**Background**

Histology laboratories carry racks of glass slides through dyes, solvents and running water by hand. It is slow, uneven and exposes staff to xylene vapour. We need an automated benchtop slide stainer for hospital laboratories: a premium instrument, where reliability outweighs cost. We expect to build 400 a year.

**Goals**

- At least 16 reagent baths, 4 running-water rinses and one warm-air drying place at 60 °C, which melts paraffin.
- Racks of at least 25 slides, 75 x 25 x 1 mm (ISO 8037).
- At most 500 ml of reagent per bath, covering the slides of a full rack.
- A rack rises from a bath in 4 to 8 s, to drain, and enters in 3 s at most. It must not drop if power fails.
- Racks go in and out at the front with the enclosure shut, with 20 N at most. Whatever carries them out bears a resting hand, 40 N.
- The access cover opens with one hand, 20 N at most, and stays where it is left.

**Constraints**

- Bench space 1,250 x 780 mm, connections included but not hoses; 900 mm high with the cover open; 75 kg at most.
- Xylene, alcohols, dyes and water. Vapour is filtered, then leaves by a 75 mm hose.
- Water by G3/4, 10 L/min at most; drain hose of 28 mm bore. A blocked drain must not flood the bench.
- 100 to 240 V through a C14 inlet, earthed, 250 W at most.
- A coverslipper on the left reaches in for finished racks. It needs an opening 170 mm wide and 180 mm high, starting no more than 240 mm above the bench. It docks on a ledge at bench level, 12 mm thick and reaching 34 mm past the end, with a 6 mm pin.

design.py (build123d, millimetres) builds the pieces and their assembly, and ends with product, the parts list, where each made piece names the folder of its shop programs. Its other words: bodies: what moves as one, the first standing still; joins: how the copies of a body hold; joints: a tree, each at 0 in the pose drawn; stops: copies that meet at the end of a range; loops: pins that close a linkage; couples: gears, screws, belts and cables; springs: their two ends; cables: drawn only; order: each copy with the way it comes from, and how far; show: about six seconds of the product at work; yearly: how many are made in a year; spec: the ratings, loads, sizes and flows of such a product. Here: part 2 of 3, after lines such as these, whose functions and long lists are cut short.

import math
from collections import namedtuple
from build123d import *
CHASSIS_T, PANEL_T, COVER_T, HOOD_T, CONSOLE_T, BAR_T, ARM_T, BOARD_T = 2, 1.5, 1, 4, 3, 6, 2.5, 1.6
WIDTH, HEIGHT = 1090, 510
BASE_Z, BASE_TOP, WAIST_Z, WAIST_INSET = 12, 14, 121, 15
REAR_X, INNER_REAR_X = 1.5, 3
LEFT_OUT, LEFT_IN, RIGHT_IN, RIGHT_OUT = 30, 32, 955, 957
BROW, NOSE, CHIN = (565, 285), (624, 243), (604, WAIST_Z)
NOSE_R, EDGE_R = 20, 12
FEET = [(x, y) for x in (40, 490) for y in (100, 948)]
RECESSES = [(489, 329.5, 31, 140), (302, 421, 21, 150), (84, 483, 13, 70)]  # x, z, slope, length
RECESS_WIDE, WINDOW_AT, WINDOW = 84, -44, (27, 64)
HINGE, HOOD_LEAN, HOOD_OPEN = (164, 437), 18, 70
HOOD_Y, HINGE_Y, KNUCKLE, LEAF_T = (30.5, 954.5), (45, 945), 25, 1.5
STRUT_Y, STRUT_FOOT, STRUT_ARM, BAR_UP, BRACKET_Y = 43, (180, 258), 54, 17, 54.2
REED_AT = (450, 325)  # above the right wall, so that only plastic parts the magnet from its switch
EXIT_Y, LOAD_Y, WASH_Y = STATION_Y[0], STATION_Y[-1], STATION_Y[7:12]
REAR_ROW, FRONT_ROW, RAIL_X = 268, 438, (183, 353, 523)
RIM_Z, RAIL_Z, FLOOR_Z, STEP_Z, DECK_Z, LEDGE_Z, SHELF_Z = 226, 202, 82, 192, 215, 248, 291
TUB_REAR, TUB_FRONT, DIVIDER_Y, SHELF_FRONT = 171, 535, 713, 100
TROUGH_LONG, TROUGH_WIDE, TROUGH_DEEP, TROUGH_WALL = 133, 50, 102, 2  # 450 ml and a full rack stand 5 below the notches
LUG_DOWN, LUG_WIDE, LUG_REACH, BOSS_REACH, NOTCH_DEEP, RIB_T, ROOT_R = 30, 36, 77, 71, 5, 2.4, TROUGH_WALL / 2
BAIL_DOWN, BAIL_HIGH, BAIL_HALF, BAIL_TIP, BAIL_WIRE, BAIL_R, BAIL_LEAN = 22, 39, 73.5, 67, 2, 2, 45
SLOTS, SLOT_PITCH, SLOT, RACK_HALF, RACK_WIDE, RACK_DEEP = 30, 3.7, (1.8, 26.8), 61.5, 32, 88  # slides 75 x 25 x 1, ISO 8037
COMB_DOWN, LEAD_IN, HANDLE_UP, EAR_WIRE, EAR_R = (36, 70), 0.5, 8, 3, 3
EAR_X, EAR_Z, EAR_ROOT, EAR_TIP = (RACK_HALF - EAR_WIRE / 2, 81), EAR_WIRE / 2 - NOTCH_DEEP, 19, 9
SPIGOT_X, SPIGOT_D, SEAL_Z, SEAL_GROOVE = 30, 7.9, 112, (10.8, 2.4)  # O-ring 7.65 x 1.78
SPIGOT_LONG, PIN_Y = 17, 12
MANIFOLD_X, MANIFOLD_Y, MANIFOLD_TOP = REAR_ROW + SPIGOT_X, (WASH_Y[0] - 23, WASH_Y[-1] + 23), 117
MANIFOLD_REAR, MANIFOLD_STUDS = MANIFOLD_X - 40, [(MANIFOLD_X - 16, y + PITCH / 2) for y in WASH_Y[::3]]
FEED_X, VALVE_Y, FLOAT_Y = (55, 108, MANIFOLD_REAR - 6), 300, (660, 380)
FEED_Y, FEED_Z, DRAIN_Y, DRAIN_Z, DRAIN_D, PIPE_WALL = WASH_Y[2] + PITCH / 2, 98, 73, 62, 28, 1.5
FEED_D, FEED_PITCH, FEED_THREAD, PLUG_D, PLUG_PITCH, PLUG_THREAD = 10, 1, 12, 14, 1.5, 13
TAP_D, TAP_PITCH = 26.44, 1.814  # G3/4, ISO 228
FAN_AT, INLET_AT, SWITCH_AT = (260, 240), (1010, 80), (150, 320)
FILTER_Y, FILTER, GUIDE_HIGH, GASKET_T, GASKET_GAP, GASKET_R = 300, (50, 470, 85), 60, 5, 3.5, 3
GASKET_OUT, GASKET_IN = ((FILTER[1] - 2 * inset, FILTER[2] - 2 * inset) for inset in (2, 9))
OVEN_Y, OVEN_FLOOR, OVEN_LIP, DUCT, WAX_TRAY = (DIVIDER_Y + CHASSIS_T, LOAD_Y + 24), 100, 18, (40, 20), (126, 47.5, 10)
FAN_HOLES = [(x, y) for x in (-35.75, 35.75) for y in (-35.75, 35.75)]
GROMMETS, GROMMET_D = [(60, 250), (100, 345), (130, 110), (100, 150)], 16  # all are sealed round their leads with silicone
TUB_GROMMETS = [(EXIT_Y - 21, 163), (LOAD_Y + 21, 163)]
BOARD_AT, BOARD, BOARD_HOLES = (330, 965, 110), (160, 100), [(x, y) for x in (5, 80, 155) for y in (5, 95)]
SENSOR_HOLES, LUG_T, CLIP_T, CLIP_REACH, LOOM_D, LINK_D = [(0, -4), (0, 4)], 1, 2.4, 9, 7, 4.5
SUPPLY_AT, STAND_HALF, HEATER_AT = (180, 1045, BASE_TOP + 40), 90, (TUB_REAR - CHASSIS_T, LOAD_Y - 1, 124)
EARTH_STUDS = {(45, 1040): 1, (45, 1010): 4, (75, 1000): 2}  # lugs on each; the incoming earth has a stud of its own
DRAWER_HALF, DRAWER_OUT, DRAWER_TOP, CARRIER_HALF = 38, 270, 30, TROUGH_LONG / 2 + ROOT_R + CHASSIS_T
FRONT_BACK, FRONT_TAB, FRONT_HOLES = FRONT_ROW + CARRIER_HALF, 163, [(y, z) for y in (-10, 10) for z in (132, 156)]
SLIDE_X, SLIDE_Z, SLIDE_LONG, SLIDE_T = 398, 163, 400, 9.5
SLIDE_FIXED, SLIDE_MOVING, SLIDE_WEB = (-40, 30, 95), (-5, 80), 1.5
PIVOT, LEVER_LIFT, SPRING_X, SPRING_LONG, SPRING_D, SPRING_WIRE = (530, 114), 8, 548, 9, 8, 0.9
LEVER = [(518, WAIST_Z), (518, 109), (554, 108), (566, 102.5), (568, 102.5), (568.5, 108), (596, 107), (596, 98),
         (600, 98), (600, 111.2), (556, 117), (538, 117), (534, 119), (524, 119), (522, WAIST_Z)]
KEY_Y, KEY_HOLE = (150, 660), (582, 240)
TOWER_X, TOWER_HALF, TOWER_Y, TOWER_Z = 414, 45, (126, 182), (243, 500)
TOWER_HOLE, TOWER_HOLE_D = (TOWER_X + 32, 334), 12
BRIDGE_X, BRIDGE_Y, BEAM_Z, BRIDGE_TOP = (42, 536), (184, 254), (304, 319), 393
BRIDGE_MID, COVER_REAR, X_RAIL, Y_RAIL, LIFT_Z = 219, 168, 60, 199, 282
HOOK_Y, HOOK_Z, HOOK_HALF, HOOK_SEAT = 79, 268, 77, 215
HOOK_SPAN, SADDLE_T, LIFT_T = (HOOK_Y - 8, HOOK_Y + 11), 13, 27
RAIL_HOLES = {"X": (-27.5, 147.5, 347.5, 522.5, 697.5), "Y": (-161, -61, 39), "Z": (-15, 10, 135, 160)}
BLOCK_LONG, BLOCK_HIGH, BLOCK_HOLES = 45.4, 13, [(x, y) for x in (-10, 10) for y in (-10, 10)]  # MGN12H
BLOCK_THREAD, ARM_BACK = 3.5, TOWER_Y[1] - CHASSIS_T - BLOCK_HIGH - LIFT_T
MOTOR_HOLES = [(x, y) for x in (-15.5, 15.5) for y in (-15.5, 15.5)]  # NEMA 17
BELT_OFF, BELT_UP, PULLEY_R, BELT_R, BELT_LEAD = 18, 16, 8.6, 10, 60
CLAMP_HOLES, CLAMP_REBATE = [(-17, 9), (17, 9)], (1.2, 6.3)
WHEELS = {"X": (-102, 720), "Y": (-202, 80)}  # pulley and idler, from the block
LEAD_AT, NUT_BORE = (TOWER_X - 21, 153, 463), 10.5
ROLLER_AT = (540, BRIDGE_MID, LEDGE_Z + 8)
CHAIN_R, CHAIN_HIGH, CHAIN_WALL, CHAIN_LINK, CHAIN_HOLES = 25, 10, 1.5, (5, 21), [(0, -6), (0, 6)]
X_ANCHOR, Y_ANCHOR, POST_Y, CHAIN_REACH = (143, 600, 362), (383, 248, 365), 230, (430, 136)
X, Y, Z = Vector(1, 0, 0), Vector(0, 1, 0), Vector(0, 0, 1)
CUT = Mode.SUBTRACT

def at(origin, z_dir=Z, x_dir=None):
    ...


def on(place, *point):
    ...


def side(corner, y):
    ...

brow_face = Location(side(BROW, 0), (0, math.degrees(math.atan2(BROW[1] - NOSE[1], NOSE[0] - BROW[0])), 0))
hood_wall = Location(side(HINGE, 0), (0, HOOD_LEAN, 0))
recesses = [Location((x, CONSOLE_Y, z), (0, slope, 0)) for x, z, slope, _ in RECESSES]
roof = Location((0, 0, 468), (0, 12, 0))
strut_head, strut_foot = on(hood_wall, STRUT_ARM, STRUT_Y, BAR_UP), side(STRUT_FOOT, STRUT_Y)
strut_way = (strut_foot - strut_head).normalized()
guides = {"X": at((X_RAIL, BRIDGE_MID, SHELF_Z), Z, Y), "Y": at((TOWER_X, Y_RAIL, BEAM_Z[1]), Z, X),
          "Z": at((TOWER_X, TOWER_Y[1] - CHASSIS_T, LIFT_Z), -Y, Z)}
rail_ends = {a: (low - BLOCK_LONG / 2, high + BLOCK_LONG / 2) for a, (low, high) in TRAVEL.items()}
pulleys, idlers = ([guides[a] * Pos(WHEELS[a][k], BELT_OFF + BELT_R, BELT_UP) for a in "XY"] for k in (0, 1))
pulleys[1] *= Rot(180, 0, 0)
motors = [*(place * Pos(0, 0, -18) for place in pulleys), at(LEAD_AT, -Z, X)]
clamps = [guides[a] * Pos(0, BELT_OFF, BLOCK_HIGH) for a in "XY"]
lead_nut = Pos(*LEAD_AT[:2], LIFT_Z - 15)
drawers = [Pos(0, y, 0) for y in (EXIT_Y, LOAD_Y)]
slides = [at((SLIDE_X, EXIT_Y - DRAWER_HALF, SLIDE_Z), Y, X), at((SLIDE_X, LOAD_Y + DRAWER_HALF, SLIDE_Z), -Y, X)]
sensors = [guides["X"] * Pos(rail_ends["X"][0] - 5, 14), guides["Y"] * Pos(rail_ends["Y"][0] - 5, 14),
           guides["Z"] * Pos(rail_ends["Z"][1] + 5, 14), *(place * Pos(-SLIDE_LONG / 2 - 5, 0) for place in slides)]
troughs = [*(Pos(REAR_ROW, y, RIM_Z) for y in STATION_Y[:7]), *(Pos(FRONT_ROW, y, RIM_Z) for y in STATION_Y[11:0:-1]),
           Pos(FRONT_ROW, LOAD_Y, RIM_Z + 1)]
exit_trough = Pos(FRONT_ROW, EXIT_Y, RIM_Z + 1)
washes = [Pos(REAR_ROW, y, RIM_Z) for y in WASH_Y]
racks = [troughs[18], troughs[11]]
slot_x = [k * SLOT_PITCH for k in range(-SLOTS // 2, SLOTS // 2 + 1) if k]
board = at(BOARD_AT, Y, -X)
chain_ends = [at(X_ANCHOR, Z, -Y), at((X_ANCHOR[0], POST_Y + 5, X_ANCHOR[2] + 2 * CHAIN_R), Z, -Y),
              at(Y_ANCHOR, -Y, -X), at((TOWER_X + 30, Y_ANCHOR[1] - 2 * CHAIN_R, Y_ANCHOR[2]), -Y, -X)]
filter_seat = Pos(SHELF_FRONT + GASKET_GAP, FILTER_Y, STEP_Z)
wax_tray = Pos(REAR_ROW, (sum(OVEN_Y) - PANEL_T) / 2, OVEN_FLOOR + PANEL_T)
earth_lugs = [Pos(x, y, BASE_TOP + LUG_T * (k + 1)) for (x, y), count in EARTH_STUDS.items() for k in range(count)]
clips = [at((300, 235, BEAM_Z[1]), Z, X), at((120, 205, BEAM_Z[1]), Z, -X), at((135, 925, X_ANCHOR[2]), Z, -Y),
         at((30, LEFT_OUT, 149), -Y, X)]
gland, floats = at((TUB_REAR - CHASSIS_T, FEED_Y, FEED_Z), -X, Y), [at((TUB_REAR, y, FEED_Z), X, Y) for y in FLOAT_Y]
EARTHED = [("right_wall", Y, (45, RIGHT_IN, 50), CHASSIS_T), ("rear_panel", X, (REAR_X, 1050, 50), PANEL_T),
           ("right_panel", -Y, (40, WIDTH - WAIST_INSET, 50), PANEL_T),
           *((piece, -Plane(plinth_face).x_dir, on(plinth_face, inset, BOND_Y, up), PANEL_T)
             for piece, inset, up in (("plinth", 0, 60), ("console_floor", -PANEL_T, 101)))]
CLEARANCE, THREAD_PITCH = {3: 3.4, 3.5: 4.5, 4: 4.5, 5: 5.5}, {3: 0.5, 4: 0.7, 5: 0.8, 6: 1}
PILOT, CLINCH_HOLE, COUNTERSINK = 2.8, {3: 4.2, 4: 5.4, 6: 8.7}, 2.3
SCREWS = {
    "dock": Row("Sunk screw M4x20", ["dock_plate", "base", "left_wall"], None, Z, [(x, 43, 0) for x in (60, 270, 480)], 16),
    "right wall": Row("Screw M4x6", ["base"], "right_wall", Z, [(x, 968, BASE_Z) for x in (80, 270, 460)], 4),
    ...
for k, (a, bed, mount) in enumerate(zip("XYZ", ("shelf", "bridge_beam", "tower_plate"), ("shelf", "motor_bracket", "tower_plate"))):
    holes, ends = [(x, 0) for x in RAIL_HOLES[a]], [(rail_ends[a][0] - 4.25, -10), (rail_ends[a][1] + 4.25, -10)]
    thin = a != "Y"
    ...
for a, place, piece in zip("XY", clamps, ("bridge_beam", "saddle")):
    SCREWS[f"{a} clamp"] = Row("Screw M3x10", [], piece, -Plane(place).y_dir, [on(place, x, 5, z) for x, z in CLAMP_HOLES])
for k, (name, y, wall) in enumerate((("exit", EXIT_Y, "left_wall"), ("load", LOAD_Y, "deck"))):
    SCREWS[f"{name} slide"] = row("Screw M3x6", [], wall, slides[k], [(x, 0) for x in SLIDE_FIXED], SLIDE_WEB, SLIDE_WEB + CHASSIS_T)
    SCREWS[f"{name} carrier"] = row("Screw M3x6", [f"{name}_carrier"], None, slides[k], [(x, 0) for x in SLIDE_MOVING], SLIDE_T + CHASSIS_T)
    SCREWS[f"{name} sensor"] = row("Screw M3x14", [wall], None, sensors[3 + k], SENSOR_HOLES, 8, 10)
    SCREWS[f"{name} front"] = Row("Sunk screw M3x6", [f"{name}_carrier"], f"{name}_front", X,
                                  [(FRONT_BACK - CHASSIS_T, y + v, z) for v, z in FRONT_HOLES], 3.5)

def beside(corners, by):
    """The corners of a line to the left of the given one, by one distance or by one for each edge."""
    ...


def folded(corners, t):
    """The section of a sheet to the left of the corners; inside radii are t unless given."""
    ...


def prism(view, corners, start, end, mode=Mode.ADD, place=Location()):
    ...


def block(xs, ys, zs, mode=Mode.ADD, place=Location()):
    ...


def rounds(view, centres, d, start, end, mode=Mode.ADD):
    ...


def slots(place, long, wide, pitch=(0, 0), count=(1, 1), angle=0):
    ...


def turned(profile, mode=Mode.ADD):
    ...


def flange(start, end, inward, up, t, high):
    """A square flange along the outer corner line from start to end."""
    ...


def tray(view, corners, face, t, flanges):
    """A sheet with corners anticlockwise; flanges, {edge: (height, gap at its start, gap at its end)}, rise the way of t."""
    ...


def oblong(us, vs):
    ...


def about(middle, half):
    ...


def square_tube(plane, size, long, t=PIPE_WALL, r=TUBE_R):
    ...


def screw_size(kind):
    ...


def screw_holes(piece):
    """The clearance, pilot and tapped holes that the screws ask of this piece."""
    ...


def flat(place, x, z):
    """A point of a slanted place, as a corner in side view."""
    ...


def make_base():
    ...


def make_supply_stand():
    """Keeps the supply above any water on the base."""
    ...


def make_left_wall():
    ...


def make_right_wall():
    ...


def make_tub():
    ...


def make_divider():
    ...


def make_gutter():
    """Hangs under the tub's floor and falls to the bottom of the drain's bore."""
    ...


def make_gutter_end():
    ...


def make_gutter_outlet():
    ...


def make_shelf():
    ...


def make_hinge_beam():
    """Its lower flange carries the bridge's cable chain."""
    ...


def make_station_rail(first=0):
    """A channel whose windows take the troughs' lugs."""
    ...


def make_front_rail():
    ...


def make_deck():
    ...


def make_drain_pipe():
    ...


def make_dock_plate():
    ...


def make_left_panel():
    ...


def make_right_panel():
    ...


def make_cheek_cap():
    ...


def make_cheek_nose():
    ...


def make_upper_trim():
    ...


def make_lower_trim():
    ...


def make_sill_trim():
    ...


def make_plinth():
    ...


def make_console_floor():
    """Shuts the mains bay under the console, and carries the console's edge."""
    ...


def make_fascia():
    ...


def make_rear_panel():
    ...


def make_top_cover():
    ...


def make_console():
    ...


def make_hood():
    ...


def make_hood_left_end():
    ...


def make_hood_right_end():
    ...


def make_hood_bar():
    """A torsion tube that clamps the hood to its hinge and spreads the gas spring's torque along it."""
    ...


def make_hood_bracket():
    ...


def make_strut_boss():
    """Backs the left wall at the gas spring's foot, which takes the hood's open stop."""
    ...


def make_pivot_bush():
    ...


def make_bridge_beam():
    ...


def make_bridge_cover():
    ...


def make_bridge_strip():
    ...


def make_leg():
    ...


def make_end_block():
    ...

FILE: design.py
def make_motor_bracket():
    x, y, z = motors[1].position
    with BuildPart() as piece:
        prism("y", folded([(158, BEAM_Z[1]), (186, BEAM_Z[1]), (186, z - 2), (x + 22, z - 2)], CHASSIS_T), *about(y, 22))
        rounds("z", [(x, y)], 22.5, z - 2, z, CUT)
        for spot in SCREWS["motor bracket"].spots:  # it slides to tension the belt
            slots(Pos(spot), 10.5, CLEARANCE[4])
        screw_holes("motor_bracket")
    return piece.part


def make_saddle():
    with BuildPart() as piece:
        block((-25, 25), (TOWER_Y[1] - Y_RAIL, BELT_OFF), (BLOCK_HIGH, BLOCK_HIGH + SADDLE_T), place=guides["Y"])
        screw_holes("saddle")
    return piece.part


def make_chain_post():
    """Reaches over the hinge beam's flange to the moving end of the bridge's cable chain."""
    x, _, z = on(chain_ends[1], 0, 0, -CHASSIS_T)
    with BuildPart() as piece:
        prism("y", folded([(x - 43, BEAM_Z[1]), (x - 21, BEAM_Z[1]), (x - 21, z), (x + 13, z)], CHASSIS_T), *about(POST_Y, 16))
        screw_holes("chain_post")
    return piece.part


def make_chain_anchor():
    x, y, z = on(chain_ends[2], 0, 0, -CHASSIS_T)
    with BuildPart() as piece:
        prism("x", folded([(y - 24, BEAM_Z[1]), (y, BEAM_Z[1]), (y, z + 13)], CHASSIS_T), x - CHAIN_LINK[1], x + 9)
        screw_holes("chain_anchor")
    return piece.part


def make_chain_driver():
    """Its upright ends with the chain's last link, so that the chain can bend from there."""
    (x, y, z), low = chain_ends[3].position, BEAM_Z[1] + BLOCK_HIGH + SADDLE_T
    with BuildPart() as piece:
        prism("x", folded([(y, z + 13), (y, low), (y + 18, low)], CHASSIS_T), TOWER_X - 16, x + 7)
        block((0, x - CHAIN_LINK[1]), (y, y + 2.5 * CHASSIS_T), (low, BRIDGE_TOP), CUT)
        screw_holes("chain_driver")
    return piece.part


def make_belt_clamp():
    """Its rebate is 0.2 shallower than the belt is thick."""
    with BuildPart() as piece:
        block((-22, 22), (0, 5), (0, 12))
        block((-22, 22), (0, CLAMP_REBATE[0]), (0, CLAMP_REBATE[1]), CUT)
        rounds("y", CLAMP_HOLES, CLEARANCE[3], 0, 5, CUT)
    return piece.part


def make_tower_plate():
    lip, back, low, top = TOWER_Y[0] + COVER_T, TOWER_Y[1], TOWER_Z[0], LEAD_AT[2]
    with BuildPart() as piece:
        prism("x", folded([(lip, low + 15), (lip, low), (back, low), (back, top), (lip + 2, top), (lip + 2, 496)], CHASSIS_T),
              *about(TOWER_X, TOWER_HALF - 2.5))
        block((TOWER_X - TOWER_HALF, TOWER_X + 18), (lip, lip + 5), (top - 3, 500), CUT)
        block((TOWER_X + 33, TOWER_X + TOWER_HALF), (lip, lip + 5), (top - 3, 500), CUT)
        rounds("z", [LEAD_AT[:2]], 22.5, top - 2, top, CUT)
        rounds("z", [(TOWER_X + 22, LEAD_AT[1])], 14, top - 2, top, CUT)
        rounds("y", [TOWER_HOLE], TOWER_HOLE_D, back - 2, back, CUT)
        screw_holes("tower_plate")
    return piece.part


def make_tower_cover():
    (rear, front), (low, top), deep = about(TOWER_X, TOWER_HALF), TOWER_Z, TOWER_Y[1] - TOWER_Y[0]
    with BuildPart() as piece:
        tray("y", [(rear, low), (front, low), (front, top - 28), (front - 9, top), (rear, top)], TOWER_Y[0], COVER_T,
             {1: (deep, 0, 1), 2: (deep, 1, 2), 3: (deep, 2, 2.5), 4: (deep, 2.5, 0)})
        slots(at((TOWER_X, TOWER_Y[0], 340), Y, Z), 214, 5)
        screw_holes("tower_cover")
    return piece.part


def make_lift_block():
    with BuildPart() as piece:
        block((-15, 15), (-15, 35), (BLOCK_HIGH, BLOCK_HIGH + LIFT_T), place=guides["Z"])
        rounds("z", [LEAD_AT[:2]], NUT_BORE, *about(LIFT_Z, 15), CUT)
        screw_holes("lift_block")
    return piece.part


def make_hook_arm():
    (low, top), near, far = about(LIFT_Z, 6.5), *HOOK_SPAN
    with BuildPart() as piece:
        tray("x", [(near, HOOK_Z), (far, HOOK_Z), (far, low), (ARM_BACK, low), (ARM_BACK, top), (105, top), (near, 281)],
             TOWER_X + ARM_T / 2, -ARM_T, {0: (16, 0, 0), 3: (38, 0, 0)})
        screw_holes("hook_arm")
    return piece.part


def make_hook():
    """Its two fingers slide under the rack's ears from the side."""
    (rear, front), low = about(TOWER_X, HOOK_HALF), HOOK_SEAT - 4
    throat = [(-9, -5), (-2, -5), (-6, -1), (-6, 4), (-4, 4), (-1, 0), (1, 0), (4, 4), (4, 18), (-9, 31)]
    with BuildPart() as piece:
        prism("y", folded([(front, low), (front, HOOK_Z), (rear, HOOK_Z), (rear, low)], CHASSIS_T), *HOOK_SPAN)
        prism("x", throat, rear, front, CUT, Pos(0, HOOK_Y, HOOK_SEAT))
    return piece.part


# Stations; a vessel's origin is the middle of its rim

def drafted(long, wide, r, z, amount, taper, mode=Mode.ADD, centres=((0, 0),), rounded=0):
    """A tapered block with round corners, and if asked a rounded lower edge."""
    with BuildSketch(Plane.XY.offset(z), mode=Mode.PRIVATE) as sketch:
        with Locations(*centres):
            RectangleRounded(long, wide, r)
    form = extrude(sketch.sketch, amount, taper=taper, mode=Mode.PRIVATE)
    add(form.fillet(rounded, form.edges().group_by(Axis.Z)[0]) if rounded else form, mode=mode)


def ear_notches(place=Location()):
    prism("x", [(-1, -NOTCH_DEEP), (1, -NOTCH_DEEP), (7, 1), (-7, 1)], -LUG_REACH, LUG_REACH, CUT, place)


def lugs(form):
    """A ledge at each end, with a boss for the bail and two ribs that locate the vessel and prop the bail."""
    with BuildPart(mode=Mode.PRIVATE) as piece:
        drafted(2 * LUG_REACH + 10, TROUGH_WIDE + 10, 1, -LUG_DOWN, TROUGH_WALL, 1)
        drafted(2 * BOSS_REACH, 5.5, 1, -LUG_DOWN, 11, 1)
        drafted(2 * LUG_REACH + 4, RIB_T, 0.8, -LUG_DOWN, 13.5, 1, centres=[(0, -8), (0, 8)])
        ledge = piece.faces().filter_by(Plane.XY).sort_by(Axis.Z)[1]
        fillet(ledge.inner_wires().edges(), RIB_T / 2)
        add(form)
        underside = piece.faces().filter_by(Plane.XY).sort_by(Axis.Z)[1]
        fillet(piece.edges(Select.NEW) + underside.inner_wires().edges(), ROOT_R)
        with BuildSketch(Plane.XY.offset(-LUG_DOWN)):
            RectangleRounded(2 * LUG_REACH, LUG_WIDE, 1)
        extrude(amount=20, both=True, taper=1, mode=Mode.INTERSECT)
    return piece.part


def vessel():
    inside = TROUGH_LONG - 2 * TROUGH_WALL, TROUGH_WIDE - 2 * TROUGH_WALL, 2.5
    drafted(TROUGH_LONG, TROUGH_WIDE, 5, -LUG_DOWN, LUG_DOWN - TROUGH_DEEP, 1, rounded=3)
    drafted(TROUGH_LONG, TROUGH_WIDE, 5, -LUG_DOWN, LUG_DOWN, 0.6)
    add(lugs(solid()))
    drafted(*inside, -LUG_DOWN, LUG_DOWN - TROUGH_DEEP + TROUGH_WALL, 1, CUT, rounded=1)
    drafted(*inside, -LUG_DOWN, LUG_DOWN, -0.6, CUT)
    ear_notches()
    for way in (-1, 1):
        rounds("x", [(0, -BAIL_DOWN)], BAIL_WIRE + 0.2, way * (BAIL_TIP - 0.5), way * BOSS_REACH, CUT)


def make_trough():
    with BuildPart() as piece:
        vessel()
    return piece.part


def make_wash_vessel():
    """Water rises through the spigot and spills over the low lip. Turned round, its pin lands on the manifold and it stands 10 proud."""
    with BuildPart() as piece:
        vessel()
        prism("y", [(-20, 1), (-8, -11), (52, -11), (56, 1)], -TROUGH_WIDE, 0, CUT)
        with Locations((SPIGOT_X, 0, -TROUGH_DEEP)):
            add(turned([(0, 0), (4.5, 0), (SPIGOT_D / 2, -7), (SPIGOT_D / 2, 2 - SPIGOT_LONG), (3.3, -SPIGOT_LONG), (0, -SPIGOT_LONG)], Mode.PRIVATE))
            add(turned([(0, 3), (2.5, 3), (2.2, -SPIGOT_LONG), (0, -SPIGOT_LONG)], Mode.PRIVATE), mode=CUT)
        with Locations((0, PIN_Y, -TROUGH_DEEP)):
            add(turned([(0, 0), (2.1, 0), (1.5, -SPIGOT_LONG), (0, -SPIGOT_LONG)], Mode.PRIVATE))
    return piece.part


def make_lid():
    wells = [(-17, 0), (17, 0)]
    with BuildPart() as piece:
        drafted(TROUGH_LONG, TROUGH_WIDE, 5, 0, 2, 1)
        drafted(TROUGH_LONG - 5, TROUGH_WIDE - 5, 3, 0, -3, 2)
        drafted(TROUGH_LONG - 8, TROUGH_WIDE - 8, 1.5, 0, -3, -2, CUT)
        fillet(piece.faces().filter_by_position(Axis.Z, -2, -1).edges().group_by(Axis.Z)[-1], ROOT_R / 2)
        drafted(28, 30, 10, 0, -8, 5, centres=wells, rounded=3)
        fillet(piece.edges(Select.LAST).group_by(Axis.Z)[-1], ROOT_R)
        drafted(24.5, 26.5, 8, 2, -8, 5, CUT, wells, 1.5)
        fillet(piece.edges(Select.LAST).group_by(Axis.Z)[-1], ROOT_R + TROUGH_WALL)
    return piece.part


def make_bail():
    half = [(BAIL_TIP, 0, 0), (BAIL_HALF, 0, 0), (BAIL_HALF, 0, BAIL_HIGH)]
    with BuildPart() as piece:
        with BuildLine():
            FilletPolyline(*half, *[(-x, y, z) for x, y, z in half[::-1]], radius=BAIL_R)
        with BuildSketch(Plane.YZ.offset(BAIL_TIP)):
            Circle(BAIL_WIRE / 2)
        sweep()
    return piece.part


def make_rack_frame():
    """Its round lower corners lead it into a trough."""
    top = EAR_Z - EAR_R
    half = [(RACK_HALF + COVER_T, top), (RACK_HALF + COVER_T, -RACK_DEEP - COVER_T, 3)]
    edge = [(RACK_WIDE / 2, -95), (RACK_WIDE / 2, top - 8), (RACK_WIDE / 2 - 8, top)]
    with BuildPart() as piece:
        prism("y", folded([*[(-x, *rest) for x, *rest in half], *half[::-1]], COVER_T), *about(0, RACK_WIDE / 2))
        prism("x", [*edge, *[(-y, z) for y, z in edge[::-1]]], -90, 90, Mode.INTERSECT)
        slots(Pos(0, 0, -RACK_DEEP), 100, 14)
    return piece.part


def make_rack_ear():
    """Lies in the trough's notch; its turned-down tip keeps the rack on the hook."""
    root, tip = EAR_X
    with BuildPart() as piece:
        with BuildLine():
            FilletPolyline((root, 0, EAR_Z - EAR_ROOT), (root, 0, EAR_Z), (tip, 0, EAR_Z), (tip, 0, EAR_Z - EAR_TIP), radius=EAR_R)
        with BuildSketch(Plane((root, 0, EAR_Z - EAR_ROOT))):
            Circle(EAR_WIRE / 2)
        sweep()
    return piece.part


def make_rack_handle():
    """Stands in the combs' middle slot, over the rack's centre of gravity."""
    half = SLOT[1] / 2 - 0.05
    with BuildPart() as piece:
        prism("x", [(-half, -RACK_DEEP), (half, -RACK_DEEP), (half, HANDLE_UP, 5), (-half, HANDLE_UP, 5)], *about(0, PANEL_T / 2))
        slots(at((0, 0, -50), X, Z), 64, 16)
    return piece.part


def comb_blank():
    with BuildPart() as piece:
        prism("y", folded([(-RACK_HALF, 12), (-RACK_HALF, 0), (RACK_HALF, 0), (RACK_HALF, 12)], COVER_T), *about(0, RACK_WIDE / 2))
        with BuildSketch():
            Rectangle(2 * slot_x[-1], 21)
            with GridLocations(SLOT_PITCH, 0, SLOTS + 1, 1):
                Rectangle(*SLOT)
        extrude(amount=COVER_T, mode=CUT)
    return piece.part


def make_rack_comb():
    """Chamfers lead the glass into the slots."""
    with BuildPart() as piece:
        add(comb_blank())
        with BuildSketch(Plane.XY.offset(COVER_T)):
            with Locations(*[(x, 0) for x in slot_x]):
                SlotOverall(SLOT[1] + 2 * LEAD_IN, SLOT[0] + 2 * LEAD_IN, rotation=90)
        extrude(amount=-COVER_T, taper=45, mode=CUT)
    return piece.part


def make_oven_well():
    """Hangs on the divider, with its floor above the highest water."""
    (rear, front), (near, far) = about(REAR_ROW, TROUGH_LONG / 2), OVEN_Y
    lip = near + PANEL_T
    with BuildPart() as piece:
        prism("z", folded([(front + OVEN_LIP, lip), (front, lip), (front, far), (rear, far), (rear, lip), (rear - OVEN_LIP, lip)], PANEL_T),
              OVEN_FLOOR + 4, RIM_Z)
        block((TUB_REAR, TUB_FRONT), about(lip, PANEL_T), (RAIL_Z, RIM_Z), CUT)
        flange((rear + 4, far, OVEN_FLOOR), (front - 4, far, OVEN_FLOOR), Z, -Y, PANEL_T, far - near - 0.5)
        slots(at((rear, *HEATER_AT[1:]), X, Y), DUCT[0] - 8, DUCT[1] - 2 * PIPE_WALL)  # warm air enters under the rack
        ear_notches(Pos(REAR_ROW, LOAD_Y, RIM_Z))
        screw_holes("oven_well")
    return piece.part


def make_oven_duct():
    """Leads the air from the heater, which is outside the tub, to the well."""
    with BuildPart() as piece:
        square_tube(Plane.YZ, DUCT, REAR_ROW - TROUGH_LONG / 2 - TUB_REAR - 0.5)
    return piece.part


def make_wax_tray():
    """A channel between two welded ends; its tab stands above the well's rim."""
    long, wide, high = WAX_TRAY
    top = RIM_Z + 10 - wax_tray.position.Z
    with BuildPart() as piece:
        prism("x", folded([(-wide / 2, high), (-wide / 2, 0), (wide / 2, 0), (wide / 2, high)], COVER_T), *about(0, long / 2))
        prism("y", [(-12, high), (12, high), (12, top, 5), (-12, top, 5)], -wide / 2, COVER_T - wide / 2)
    return piece.part


def make_wax_tray_end():
    long, wide, high = WAX_TRAY
    with BuildPart() as piece:
        block((long / 2, long / 2 + COVER_T), about(0, wide / 2), (0, high))
    return piece.part


def make_manifold():
    with BuildPart() as piece:
        block((MANIFOLD_REAR, MANIFOLD_X + 20), MANIFOLD_Y, (FLOOR_Z, MANIFOLD_TOP))
        rounds("y", [(MANIFOLD_X, FEED_Z)], PLUG_D - PLUG_PITCH, *MANIFOLD_Y, CUT)
        for y in MANIFOLD_Y:
            rounds("y", [(MANIFOLD_X, FEED_Z)], PLUG_D, *about(y, PLUG_THREAD), CUT)
        rounds("x", [(FEED_Y, FEED_Z)], FEED_D - FEED_PITCH, MANIFOLD_REAR, MANIFOLD_X, CUT)
        rounds("x", [(FEED_Y, FEED_Z)], FEED_D, *about(MANIFOLD_REAR, FEED_THREAD), CUT)
        ports = [(MANIFOLD_X, y) for y in WASH_Y]
        rounds("z", ports, SPIGOT_D + 0.3, FEED_Z, MANIFOLD_TOP, CUT)
        rounds("z", ports, SEAL_GROOVE[0], *about(SEAL_Z, SEAL_GROOVE[1] / 2), CUT)
        rounds("z", [*MANIFOLD_STUDS, *[(REAR_ROW, y + PIN_Y) for y in WASH_Y]], CLEARANCE[5], FLOOR_Z, MANIFOLD_TOP, CUT)
    return piece.part


def make_filter_guide():
    """Stops the filter's end, and presses the filter onto its gasket."""
    end, face = FILTER[1] / 2 + 2 * PANEL_T, FILTER[0] + PANEL_T
    with BuildPart() as piece:
        prism("z", folded([(face, end - 18), (face, end), (-GASKET_GAP, end)], PANEL_T), *about(0, GUIDE_HIGH / 2))
    return piece.part


def make_filter_gasket():
    with BuildPart() as piece:  # soft closed-cell foam
        with BuildSketch(Plane.YZ):
            RectangleRounded(*GASKET_OUT, GASKET_R)
            RectangleRounded(*GASKET_IN, GASKET_R, mode=CUT)
        extrude(amount=-GASKET_T)
    return piece.part


def bay_cover(start, end):
    prism("y", folded([(168, STEP_Z), (168, SHELF_Z + COVER_T), (80, SHELF_Z + COVER_T)], COVER_T), start, end)


def make_filter_cover():
    with BuildPart() as piece:
        bay_cover(STRUT_Y + 13, LOAD_Y + DRAWER_HALF - 1)  # it lifts out past the gas spring, with the arm parked at the right
        slots(Pos(132, FILTER_Y, SHELF_Z), 68, 5, (9, 75), (6, 6), 90)
    return piece.part


def make_blank_cover():
    with BuildPart() as piece:
        bay_cover(LOAD_Y + DRAWER_HALF, RIGHT_IN - 1)
        screw_holes("blank_cover")
    return piece.part


# Drawers

def carrier(name, y, way):
    back, tip = way * (DRAWER_HALF - SLIDE_T), -way * TROUGH_WIDE / 2
    plan = [(way * CARRIER_HALF, tip), (way * CARRIER_HALF, back), (-way * CARRIER_HALF, back), (-way * CARRIER_HALF, tip)]
    with BuildPart() as piece:
        prism("z", folded(plan, CHASSIS_T), 126, RAIL_Z - 1, place=Pos(FRONT_ROW, y))
        block(about(FRONT_ROW, LUG_REACH), about(y, (LUG_WIDE + 1) / 2), (RIM_Z + 1 - LUG_DOWN, RAIL_Z), CUT)
        screw_holes(name)
    return piece.part


def make_exit_carrier():
    return carrier("exit_carrier", EXIT_Y, -1)


def make_load_carrier():
    return carrier("load_carrier", LOAD_Y, 1)


def front_section():
    return [(FRONT_BACK, FRONT_TAB), (FRONT_BACK, WAIST_Z), CHIN, (*NOSE, NOSE_R - PANEL_T), flat(brow_face, DRAWER_TOP + 1, 0)]


def make_drawer_web():
    """Carries a hand's weight from the drawer's face to its tab."""
    top, heel, chin, nose, _ = beside(front_section(), PANEL_T)
    with BuildPart() as piece:
        prism("y", [top, (*heel, 2), (*chin, 2), tuple((2 * a + b) / 3 for a, b in zip(chin, nose))], *about(0, PANEL_T / 2))
    return piece.part


def make_drawer_front():
    with BuildPart() as piece:
        prism("y", folded(front_section(), PANEL_T), *about(0, DRAWER_HALF - 1))
        for way in (-1, 1):
            block((FRONT_BACK, 590), (way * 20, way * DRAWER_HALF), (WAIST_Z, 170), CUT)
            flange(*[(x, way * 24, WAIST_Z + PANEL_T) for x in about(PIVOT[0], 8)], Y * -way, -Z, PANEL_T, 14)
        rounds("y", [PIVOT], 4.1, -25, 25, CUT)
        rounds("x", FRONT_HOLES, CLINCH_HOLE[3], *about(FRONT_BACK, 2), CUT)
    return piece.part


def make_latch_lever():
    """Tail, hub, ramped tooth and finger paddle."""
    with BuildPart() as piece:
        prism("y", LEVER, -22, 22)
        rounds("y", [PIVOT], 4, -22, 22, CUT)
        rounds("z", [(SPRING_X, 0)], SPRING_D + 1, WAIST_Z - SPRING_LONG, WAIST_Z, CUT)
    return piece.part


def make_latch_spring():
    return ring(SPRING_D, SPRING_D - 2 * SPRING_WIRE, SPRING_LONG)


def make_controller_board():
    with BuildPart() as piece:
        block((0, BOARD[0]), (0, BOARD[1]), (0, BOARD_T))
        rounds("z", BOARD_HOLES, 3.2, 0, BOARD_T, CUT)
    return piece.part


# Bought parts

def revolved(profile):
    with BuildPart() as piece:
        turned(profile)
    return piece.part


def ring(outer, bore, high, low=0):
    return revolved(oblong((bore / 2, outer / 2), (low, high)))


def boxes(*spans):
    with BuildPart() as piece:
        for span in spans:
            block(*span)
    return piece.part


def make_screw(kind):
    d, long = screw_size(kind)
    head = {"Screw": [(d / 2, 0), (0.95 * d, 0), (0.95 * d, 0.1 * d), (0.75 * d, 0.38 * d), (0.42 * d, 0.55 * d)],
            "Cap": [(d / 2, 0), (0.75 * d + 0.5, 0), (0.75 * d + 0.5, d)], "Sunk": [(d / 2, -0.62 * d), (1.12 * d, 0)],
            "Tapping": [(d / 2, 0), (3.3, 0), (3.3, 1.6), (2.2, 2.9)]}[kind.split()[0]]
    top = head[-1][1]
    with BuildPart() as piece:
        turned([(0, -long), (d / 2, -long), *head, (0, top)])
        with BuildSketch(Plane.XY.offset(top)):
            RegularPolygon(0.32 * d, 6, major_radius=False)
        extrude(amount=-0.35 * d, mode=CUT)
    return piece.part


def make_nut(thread, flats, high):
    with BuildPart() as piece:
        with BuildSketch():
            RegularPolygon(flats / 2, 6, major_radius=False)
            Circle(thread / 2, mode=CUT)
        extrude(amount=high)
    return piece.part


def make_clinch_nut(thread, body, high):
    shank = CLINCH_HOLE[thread]
    return revolved([(thread / 2, -0.9), (shank / 2, -0.9), (shank / 2, 0), (body / 2, 0), (body / 2, high), (thread / 2, high)])


def make_guide_rail(axis):
    holes = [(x, 0) for x in RAIL_HOLES[axis]]
    with BuildPart() as piece:
        block(rail_ends[axis], (-6, 6), (0, 8))
        rounds("z", holes, 3.5, 0, 8, CUT)
        rounds("z", holes, 6, 3.5, 8, CUT)
    return piece.part


def make_guide_block():
    with BuildPart() as piece:
        block(about(0, BLOCK_LONG / 2), (-13.5, 13.5), (3, BLOCK_HIGH))
        block(about(0, BLOCK_LONG / 2), (-6.03, 6.03), (0, 8.03), CUT)
        rounds("z", BLOCK_HOLES, 3, BLOCK_HIGH - BLOCK_THREAD, BLOCK_HIGH, CUT)
    return piece.part


def make_motor(shaft=5):
    with BuildPart() as piece:
        block((-21, 21), (-21, 21), (-34, 0))
        chamfer(piece.edges().filter_by(Axis.Z), 3)
        rounds("z", [(0, 0)], 22, 0, 2)
        rounds("z", [(0, 0)], shaft + 0.06, -25, 2, CUT)
        rounds("z", MOTOR_HOLES, 3, -4.5, 0, CUT)
    return piece.part


def make_motor_shaft():
    with BuildPart() as piece:
        rounds("z", [(0, 0)], 5, -25, 24)
        block((2, 3), (-3, 3), (4, 24), CUT)
    return piece.part


def wheel(bore):
    turned([(bore / 2, -4.5), (11, -4.5), (11, -3.5), (PULLEY_R, -3.5), (PULLEY_R, 3.5), (11, 3.5), (11, 4.5), (bore / 2, 4.5)])


def make_pulley():
    with BuildPart() as piece:
        wheel(5)
        turned(oblong((2.5, 8), (-12, -4.5)))
        rounds("x", [(0, -8)], 3, 0, 8, CUT)
    return piece.part


def make_idler():
    with BuildPart() as piece:
        wheel(6.06)
    return piece.part


def make_idler_stud():
    return revolved([(0, -BELT_UP - 8), (2.5, -BELT_UP - 8), (2.5, -BELT_UP), (6, -BELT_UP), (6, -4.6), (3, -4.6), (3, 4.6), (5, 4.6), (5, 7), (0, 7)])


def make_belt(axis):
    with BuildPart() as piece:
        with BuildSketch(Plane.XY.offset(BELT_UP)):
            with Locations((sum(WHEELS[axis]) / 2, BELT_OFF + BELT_R)):
                SlotCenterToCenter(WHEELS[axis][1] - WHEELS[axis][0], 2 * BELT_R)
                SlotCenterToCenter(WHEELS[axis][1] - WHEELS[axis][0], 2 * PULLEY_R, mode=CUT)
        extrude(amount=3, both=True)
    return piece.part


def make_lead_nut():
    with BuildPart() as piece:
        turned([(4, -3.5), (11, -3.5), (11, 0), (5.1, 0), (5.1, 11.5), (4, 11.5)])
        rounds("z", [(0, -8), (0, 8)], 3.5, -3.5, 0, CUT)
    return piece.part


def make_slide_channel():
    with BuildPart() as piece:
        block(about(0, SLIDE_LONG / 2), (-13.5, 13.5), (0, SLIDE_T - 1))
        block(about(0, SLIDE_LONG / 2), (-9.05, 9.05), (3.45, SLIDE_T), CUT)
        for d, low in ((CLEARANCE[3], 0), (7, SLIDE_WEB)):
            rounds("z", [(x, 0) for x in SLIDE_FIXED], d, low, SLIDE_T, CUT)
    return piece.part


def make_slide_runner():
    with BuildPart() as piece:
        block(about(0, SLIDE_LONG / 2), (-9, 9), (3.5, SLIDE_T))
        rounds("z", [(x, 0) for x in SLIDE_MOVING], 3, 0, SLIDE_T, CUT)
        rounds("z", [(x, 0) for x in SLIDE_FIXED], 7, 0, SLIDE_T, CUT)
    return piece.part


def hinge_leaf(name, place, first):
    knuckles = range(HINGE_Y[0] + first * KNUCKLE, HINGE_Y[1], 2 * KNUCKLE)
    with BuildPart() as piece:
        block((0, LEAF_T), HINGE_Y, (3.2, 23), place=place)
        with Locations(*[place * Pos(0, y + KNUCKLE / 2, 0) for y in knuckles]):
            Cylinder(3, KNUCKLE - 0.4, rotation=(90, 0, 0))
            Box(LEAF_T, KNUCKLE - 0.4, 4, align=(Align.MIN, Align.CENTER, Align.MIN))
        rounds("y", [HINGE], 3.1 if first else 3, *HINGE_Y, CUT if first else Mode.ADD)
        screw_holes(name)
    return piece.part


def strut_end(profile):
    with BuildPart() as piece:
        turned(profile)
        rounds("y", [(0, 0)], 15, -4, 4)
        rounds("y", [(0, 0)], 6.1, -4, 4, CUT)
    return piece.part


def make_valve():
    with BuildPart() as piece:
        rounds("x", [(0, 0)], TAP_D, -18, INNER_REAR_X)
        block((INNER_REAR_X, 8), (-28, 28), (-16, 16))
        rounds("x", [(0, 0)], 24, 8, 70)
        block((20, 52), (-15, 15), (8, 48))
        rounds("x", [(0, 0)], 7, -18, 70, CUT)
        rounds("x", [(0, 0)], FEED_D, FEED_X[0], 70, CUT)
        rounds("x", [(-22.5, 0), (22.5, 0)], 4, INNER_REAR_X, 8, CUT)
    return piece.part


def make_feed_hose():
    """Long enough to be plugged into the valve before the rear panel is shut."""
    rear, middle, front = FEED_X
    with BuildPart() as piece:
        with BuildLine():
            FilletPolyline((rear, VALVE_Y), (middle, VALVE_Y), (middle, FEED_Y), (front, FEED_Y), radius=32)
        with BuildSketch(Plane((rear, VALVE_Y, 0), z_dir=X)):
            Circle(FEED_D / 2)
            Circle(FEED_D / 2 - PIPE_WALL, mode=CUT)
        sweep()
    return piece.part


def make_feed_fitting():
    with BuildPart() as piece:
        add(make_nut(FEED_D, 17, 22))
        turned(oblong((3.25, FEED_D / 2), (-10, MANIFOLD_REAR - FEED_X[2])))
    return piece.part


def make_float_switch():
    with BuildPart() as piece:
        add(make_nut(GROMMET_D, 22, 8))
        turned([(0, -12), (GROMMET_D / 2, -12), (GROMMET_D / 2, 8), (4, 8), (4, 18), (8.5, 18), (8.5, 56), (0, 56)])
    return piece.part


def make_grommet(hole):
    section = [(-3, -3), (-0.5, -3), (0.6, -0.5), (0.6, 0), (0, 0), (0, 2), (2, 2), (2, 5), (-3, 5)]
    return revolved([(hole / 2 + out, z) for out, z in section])


def make_gland():
    with BuildPart() as piece:
        add(make_nut(FEED_D, 19, 16))
        turned([(FEED_D / 2, -8), (GROMMET_D / 2, -8), (GROMMET_D / 2, 20), (FEED_D / 2 - 0.2, 22), (FEED_D / 2 - 0.2, 17), (FEED_D / 2, 16)])
    return piece.part


def make_clip(bore):
    eye = [(CLIP_REACH, (bore + CLIP_T) / 2 + 0.3)]
    with BuildPart() as piece:
        block((-5, 5), (-5, CLIP_REACH), (0, CLIP_T))
        rounds("x", eye, bore + CLIP_T, -5, 5)
        rounds("x", eye, bore, -5, 5, CUT)
        rounds("z", [(0, 0)], CLEARANCE[4], 0, CLIP_T, CUT)
    return piece.part


def make_fan():
    with BuildPart() as piece:
        block((-40, 40), (-40, 40), (0, 25))
        rounds("z", [(0, 0)], 76, 0, 25, CUT)
        rounds("z", [(0, 0)], 32, 0, 24)
        block((-39, 39), (-2, 2), (0, 3))
        rounds("z", FAN_HOLES, 4.5, 0, 25, CUT)
    return piece.part


def make_exhaust_flange():
    with BuildPart() as piece:
        block((-40, 40), (-40, 40), (0, 2))
        rounds("z", [(0, 0)], 75, 0, 30)
        rounds("z", [(0, 0)], 72, 0, 30, CUT)
        rounds("z", FAN_HOLES, 4.5, 0, 2, CUT)
    return piece.part


def make_carbon_filter():
    """Its frame shuts the four narrow sides, so that the air crosses the whole bed. Two pull tabs, and a ramp for the guides."""
    deep, long, high = FILTER
    with BuildPart() as piece:
        prism("y", [(0, 0), (deep - 3, 0), (deep, 10), (deep, high), (0, high)], *about(0, long / 2))
        for y in about(0, long / 2 - 40):
            block(about(deep / 2, 0.5), about(y, 12), (high, high + 12))
    return piece.part


def make_chain_end():
    with BuildPart() as piece:
        block(about(0, CHAIN_LINK[0]), (-11, 11), (0, CHAIN_WALL))
        block(CHAIN_LINK, (-11, 11), (0, CHAIN_HIGH))
        block(CHAIN_LINK, (-8, 8), (CHAIN_WALL, CHAIN_HIGH - CHAIN_WALL), CUT)
        rounds("z", CHAIN_HOLES, 3.2, 0, CHAIN_WALL, CUT)
    return piece.part


def make_heater():
    with BuildPart() as piece:
        block((-30, 30), (-22, 22), (0, 50))
        block((-43, 43), (-8, 8), (0, 2))
        block(*(about(0, v / 2) for v in DUCT), (0, 50), CUT)
        rounds("z", [(-37, 0), (37, 0)], 4.5, 0, 2, CUT)
    return piece.part


def make_power_supply():
    with BuildPart() as piece:
        block((-107.5, 107.5), (-15, 15), (0, 115))
        rounds("z", [(-75, 0), (75, 0)], 4, 0, 6, CUT)
    return piece.part


def make_mains_inlet():
    half = [(-3, 15.5), (0, 15.5), (0, 13.5), (1.6, 13.5), (1.6, 14.1), (7, 13.5), (30, 13.5)]
    with BuildPart() as piece:  # IEC 60320 C14
        prism("z", [*half, *[(x, -y) for x, y in half[::-1]]], -23.5, 23.5)
        block((-3, 14), (-12, 12), (-21, -5), CUT)
        for y, z in ((-7, -15), (0, -11), (7, -15)):
            block((0, 14), about(y, 1), about(z, 2))
        block((-6, -3), (-9, 9), (9, 20))
    return piece.part


def make_sensor():
    with BuildPart() as piece:
        block((-4, 4), (-8, 8), (0, 8))
        rounds("z", SENSOR_HOLES, 3.2, 0, 8, CUT)
    return piece.part


def make_keypad():
    with BuildPart() as piece:
        drafted(RECESSES[0][3] - 3, RECESS_WIDE - 3, 5, 0, 1, 0)
        drafted(13, 14, 3, 1, 0.8, 0, centres=[*[(-14, y) for y in (-27, -9, 9, 27)], (16, 0), *[(34, y) for y in (-18, 0, 18)]])
        rounds("z", [(56, y) for y in (-27, -9, 9, 27)], 3, 1, 1.5)
        block(about(WINDOW_AT, WINDOW[0] / 2), about(0, WINDOW[1] / 2), (0, 1), CUT)
    return piece.part


def screws_of(kind):
    screw = make_screw(kind)
    return [at(spot, -r.way) * screw for r in SCREWS.values() if r.kind == kind for spot in r.spots]


def nut_kind(r):
    return r.grip and f"{'Clinch nut' if r.into else 'Nut'} M{screw_size(r.kind)[0]:g}"


def seats(*keys):
    """The places of the nuts of these kinds, or on these rows of screws."""
    return [at(spot, r.way) * Pos(0, 0, r.grip) for key, r in SCREWS.items() if {key, nut_kind(r)} & {*keys} for spot in r.spots]


def copies(places, piece, shift=Location()):
    return [place * shift * piece for place in places]


if __name__ == "__main__":
    here, trough, guide_block = Location(), make_trough(), make_guide_block()
    grommets = [*(at(side(c, RIGHT_IN), Y) for c in GROMMETS), at(side(GROMMETS[3], LEFT_IN), -Y),
                *(at((TUB_REAR, *c), -X) for c in TUB_GROMMETS)]
    keys = [brow_face * Pos(32, y) for y in KEY_Y]
    drain, feed, both_ends = Pos(0, DRAIN_Y, DRAIN_Z), Pos(0, VALVE_Y, FEED_Z), [here, Rot(0, 0, 180)]
    assembly = Compound(children=[
        here * make_base(),  # Base-1
        here * make_left_wall(),  # Left wall-1
        here * make_right_wall(),  # Right wall-1
        here * make_tub(),  # Tub-1
        here * make_divider(),  # Divider-1
        here * make_gutter(),  # Gutter-1
        here * make_gutter_end(),  # Gutter end-1
        here * make_gutter_outlet(),  # Gutter outlet-1
        here * make_supply_stand(),  # Supply stand-1
        here * make_shelf(),  # Shelf-1
        here * make_hinge_beam(),  # Hinge beam-1
        *copies([Pos(x, 0, RAIL_Z) for x in RAIL_X[:2]], make_station_rail()),  # Station rail

        Pos(RAIL_X[2], 0, RAIL_Z) * make_front_rail(),  # Front rail-1
        here * make_deck(),  # Deck-1
        drain * make_drain_pipe(),  # Drain pipe-1
        here * make_dock_plate(),  # Dock plate-1
        here * make_left_panel(),  # Left panel-1
        here * make_right_panel(),  # Right panel-1
        here * make_cheek_cap(),  # Cheek cap-1
        here * make_cheek_nose(),  # Cheek nose-1
        here * make_upper_trim(),  # Upper trim-1
        here * make_lower_trim(),  # Lower trim-1
        here * make_sill_trim(),  # Sill trim-1
        here * make_plinth(),  # Plinth-1
        here * make_fascia(),  # Fascia-1
        here * make_rear_panel(),  # Rear panel-1
        here * make_top_cover(),  # Top cover-1
        here * make_console(),  # Console-1
        here * make_console_floor(),  # Console floor-1
        here * make_hood(),  # Hood-1
        here * make_hood_left_end(),  # Hood left end-1
        here * make_hood_right_end(),  # Hood right end-1
        Pos(side(REED_AT, HOOD_Y[1] - HOOD_T)) * boxes([(-10, 10), (-4, 0), (-4, 4)]),  # Hood magnet-1
        Pos(side(REED_AT, RIGHT_OUT + CONSOLE_T)) * boxes([(-12, 12), (0, 6), (-4, 4)]),  # Hood switch-1
        hood_wall * make_hood_bar(),  # Hood bar-1
        here * make_hood_bracket(),  # Hood bracket-1
        here * make_strut_boss(),  # Strut boss-1
        *copies([at(side(STRUT_FOOT, LEFT_IN), Y), at(strut_head + Y * (BRACKET_Y - STRUT_Y), -Y)], make_pivot_bush()),  # Pivot bush
        here * make_bridge_beam(),  # Bridge beam-1
        here * make_bridge_cover(),  # Bridge cover-1
        here * make_bridge_strip(),  # Bridge strip-1
        here * make_leg(),  # Leg-1
        here * make_end_block(),  # End block-1
        here * make_motor_bracket(),  # Motor bracket-1
        here * make_saddle(),  # Saddle-1
        here * make_chain_post(),  # Chain post-1
        here * make_chain_anchor(),  # Chain anchor-1
        here * make_chain_driver(),  # Chain driver-1
        *copies(clamps, make_belt_clamp()),  # Belt clamp
        here * make_tower_plate(),  # Tower plate-1
        here * make_tower_cover(),  # Tower cover-1
        here * make_lift_block(),  # Lift block-1
        here * make_hook_arm(),  # Hook arm-1
        here * make_hook(),  # Hook-1
        *copies(troughs, trough),  # Trough
        exit_trough * trough,  # Exit trough-1
        *copies(washes, make_wash_vessel()),  # Wash vessel
        *copies([*troughs, exit_trough, *washes], make_bail(), Location((0, 0, -BAIL_DOWN), (BAIL_LEAN, 0, 0))),  # Bail
        *copies([*troughs[7:11], *washes], make_lid()),  # Lid
        *copies(racks, make_rack_frame()),  # Rack frame
        *copies([place * Pos(0, 0, -down) for place in racks for down in COMB_DOWN], make_rack_comb()),  # Rack comb
        *copies([place * end for place in racks for end in both_ends], make_rack_ear()),  # Rack ear
        *copies(racks, make_rack_handle()),  # Rack handle
        *copies([racks[0] * Pos(x, 0, -RACK_DEEP) for x in slot_x[2::5]], boxes([(-0.5, 0.5), (-12.5, 12.5), (0, 75)])),  # Glass slide
        here * make_oven_well(),  # Oven well-1
        Pos(TUB_REAR, *HEATER_AT[1:]) * make_oven_duct(),  # Oven duct-1
        wax_tray * make_wax_tray(),  # Wax tray-1
        *copies([wax_tray * end for end in both_ends], make_wax_tray_end()),  # Wax tray end
        here * make_manifold(),  # Manifold-1
        *copies([filter_seat * Location((0, 0, GUIDE_HIGH / 2), (turn, 0, 0)) for turn in (0, 180)], make_filter_guide()),  # Filter guide
        filter_seat * Pos(0, 0, FILTER[2] / 2) * make_filter_gasket(),  # Filter gasket-1
        here * make_filter_cover(),  # Filter cover-1
        here * make_blank_cover(),  # Blank cover-1
        here * make_exit_carrier(),  # Exit carrier-1
        here * make_load_carrier(),  # Load carrier-1
        *copies(drawers, make_drawer_front()),  # Drawer front
        *copies(drawers, make_drawer_web()),  # Drawer web
        *copies(drawers, make_latch_lever()),  # Latch lever
        *copies(drawers, make_latch_spring(), Pos(SPRING_X, 0, WAIST_Z - SPRING_LONG)),  # Latch spring
        board * make_controller_board(),  # Controller board-1
        *copies(drawers, ring(4, 0, 50), at(side(PIVOT, -25), Y)),  # Latch pin
        *copies(slides, make_slide_channel()),  # Slide channel
        *copies(slides, make_slide_runner()),  # Slide runner
        guides["X"] * make_guide_rail("X"),  # X rail-1
        guides["Y"] * make_guide_rail("Y"),  # Y rail-1
        guides["Z"] * make_guide_rail("Z"),  # Z rail-1
        guides["X"] * guide_block,  # X block-1
        guides["Y"] * guide_block,  # Y block-1
        guides["Z"] * guide_block,  # Z block-1
        *copies(motors[:2], make_motor()),  # Motor
        *copies(motors[:2], make_motor_shaft()),  # Motor shaft
        motors[2] * make_motor(8),  # Lift motor-1
        motors[2] * ring(8, 0, 205, -25),  # Lead screw-1
        lead_nut * make_lead_nut(),  # Lead nut-1
        *copies(pulleys, make_pulley()),  # Pulley
        *copies(pulleys, ring(3, 0, 0, -5), at((7, 0, -8), X)),  # Set screw
        *copies(idlers, make_idler()),  # Idler
        *copies(idlers, make_idler_stud()),  # Idler stud
        idlers[0] * at((0, 0, -BELT_UP - CHASSIS_T), -Z) * make_nut(5, 8, 4.7),  # Idler nut-1
        guides["X"] * make_belt("X"),  # X belt-1
        guides["Y"] * make_belt("Y"),  # Y belt-1
        at(ROLLER_AT, X) * ring(9.6, 5, 6),  # Roller hub-1
        at(ROLLER_AT, X) * ring(16, 9.66, 5.5, 0.5),  # Roller-1
        *copies(sensors, make_sensor()),  # Sensor
        *copies(chain_ends, make_chain_end()),  # Chain end
        *copies([brow_face * at((11, y, 0), -Z) for y in (115, 900)], revolved([(0, -3), (4.2, -3), (5, 0), (0, 0)])),  # Buffer
        here * hinge_leaf("fixed_leaf", Location(side(HINGE, 0), (0, 180, 0)), 0),  # Fixed leaf-1
        here * hinge_leaf("moving_leaf", hood_wall, 1),  # Moving leaf-1
        at(strut_head, strut_way, Y.cross(strut_way)) * strut_end([(0, 5), (3.5, 5), (3.5, 22), (7.5, 25), (7.5, 125), (3.03, 125), (3.03, 35), (0, 35)]),  # Gas strut-1
        at(strut_foot, -strut_way, Y.cross(-strut_way)) * strut_end(oblong((0, 3), (5, 138))),  # Strut rod-1
        feed * make_valve(),  # Water valve-1
        feed * at((-18, 0, 0), -X) * revolved([(TAP_D / 2, -10), (15.5, -10), (15.5, 3), (6.5, 3), (6.5, 25), (4.5, 25), (4.5, 0), (TAP_D / 2, 0)]),  # Hose union-1
        *copies([at((MANIFOLD_X, y, FEED_Z), way) for y, way in zip(MANIFOLD_Y, (Y, -Y))], ring(PLUG_D, 0, 10)),  # Gallery plug
        *copies([Pos(MANIFOLD_X, y, SEAL_Z) for y in WASH_Y], Torus((7.65 + 1.78) / 2, 1.78 / 2)),  # O-ring
        *copies([Pos(*c, FLOOR_Z) for c in MANIFOLD_STUDS], revolved([(0, 0), (2.5, 0), (2.5, 1), (2, 1), (2, 40), (0, 40)])),  # Weld stud
        *copies([Pos(*c, MANIFOLD_TOP + 0.8) for c in MANIFOLD_STUDS], make_nut(4, 7, 3.2)),  # Manifold nut
        Pos(0, 0, FEED_Z) * make_feed_hose(),  # Feed hose-1
        at((MANIFOLD_REAR, FEED_Y, FEED_Z), -X, Y) * make_feed_fitting(),  # Feed fitting-1
        *copies(floats, make_float_switch()),  # Float switch
        gland * make_gland(),  # Gland-1
        *copies([gland, *floats], make_nut(GROMMET_D, 19, 3), at((0, 0, -CHASSIS_T), -Z, X)),  # Gland nut
        *copies(grommets, make_grommet(GROMMET_D)),  # Grommet
        at(side(TOWER_HOLE, TOWER_Y[1]), -Y) * make_grommet(TOWER_HOLE_D),  # Tower grommet-1
        at((INNER_REAR_X, *FAN_AT), X, Y) * make_fan(),  # Fan-1
        at((REAR_X, *FAN_AT), -X, Y) * make_exhaust_flange(),  # Exhaust flange-1
        filter_seat * make_carbon_filter(),  # Carbon filter-1
        at(HEATER_AT, -X, Y) * make_heater(),  # Fan heater-1
        Pos(SUPPLY_AT) * make_power_supply(),  # Power supply-1
        Pos(REAR_X, *INLET_AT) * make_mains_inlet(),  # Mains inlet-1
        *copies([*seats(*(f"earth {piece}" for piece, *_ in EARTHED)), *earth_lugs], ring(10, 4.3, 0, -LUG_T)),  # Earth lug
        *copies([Pos(*c, BASE_Z) for c in EARTH_STUDS], ring(4, 0, 12)),  # Earth stud
        *copies([earth_lugs[0], earth_lugs[4], earth_lugs[6]], make_nut(4, 7, 3.2) + ring(6.2, 4, 5)),  # Earth nut
        *copies(clips[:3], make_clip(LOOM_D)),  # Loom clip
        clips[3] * make_clip(LINK_D),  # Cord clamp-1
        at(side(SWITCH_AT, WIDTH), Y, Z) * boxes([(-9.5, 9.5), (-6.35, 6.35), (-11, 0)], [(-3.9, 3.9), (-2.4, 2.4), (-17.1, -11)],
                                                 [(-10.5, 10.5), (-7.5, 7.5), (0, 2)], [(-8.3, 8.3), (-5, 5), (2, 5)]),  # Run switch-1
        *copies([board * Pos(x, y, -10) for x, y in BOARD_HOLES], ring(CLINCH_HOLE[3], 3, 10)),  # Standoff
        recesses[0] * make_keypad(),  # Keypad-1
        recesses[0] * Pos(WINDOW_AT, 0, -CONSOLE_T) * boxes([(-23.5, 23.5), (-38.5, 38.5), (-10, 0)], [(-12.5, 12.5), (-31, 31), (0, 4)]),  # Display-1
        *copies(keys, boxes([(-14, 14), (-20, 20), (0, 1)], [(-8, 8), (-4, 14), (1, 2)])),  # Drawer key
        roof * Pos(125, 75) * boxes([(-20, 20), (-16, 16), (0, 15)], [(-42, -20), (-4, 4), (3.5, 11.5)]),  # Link plug-1
        *copies([Pos(x, y) for x, y in FEET], revolved([(0, 0), (18, 0), (18, 6), (7, BASE_Z), (3, BASE_Z), (3, 32), (0, 32)])),  # Foot
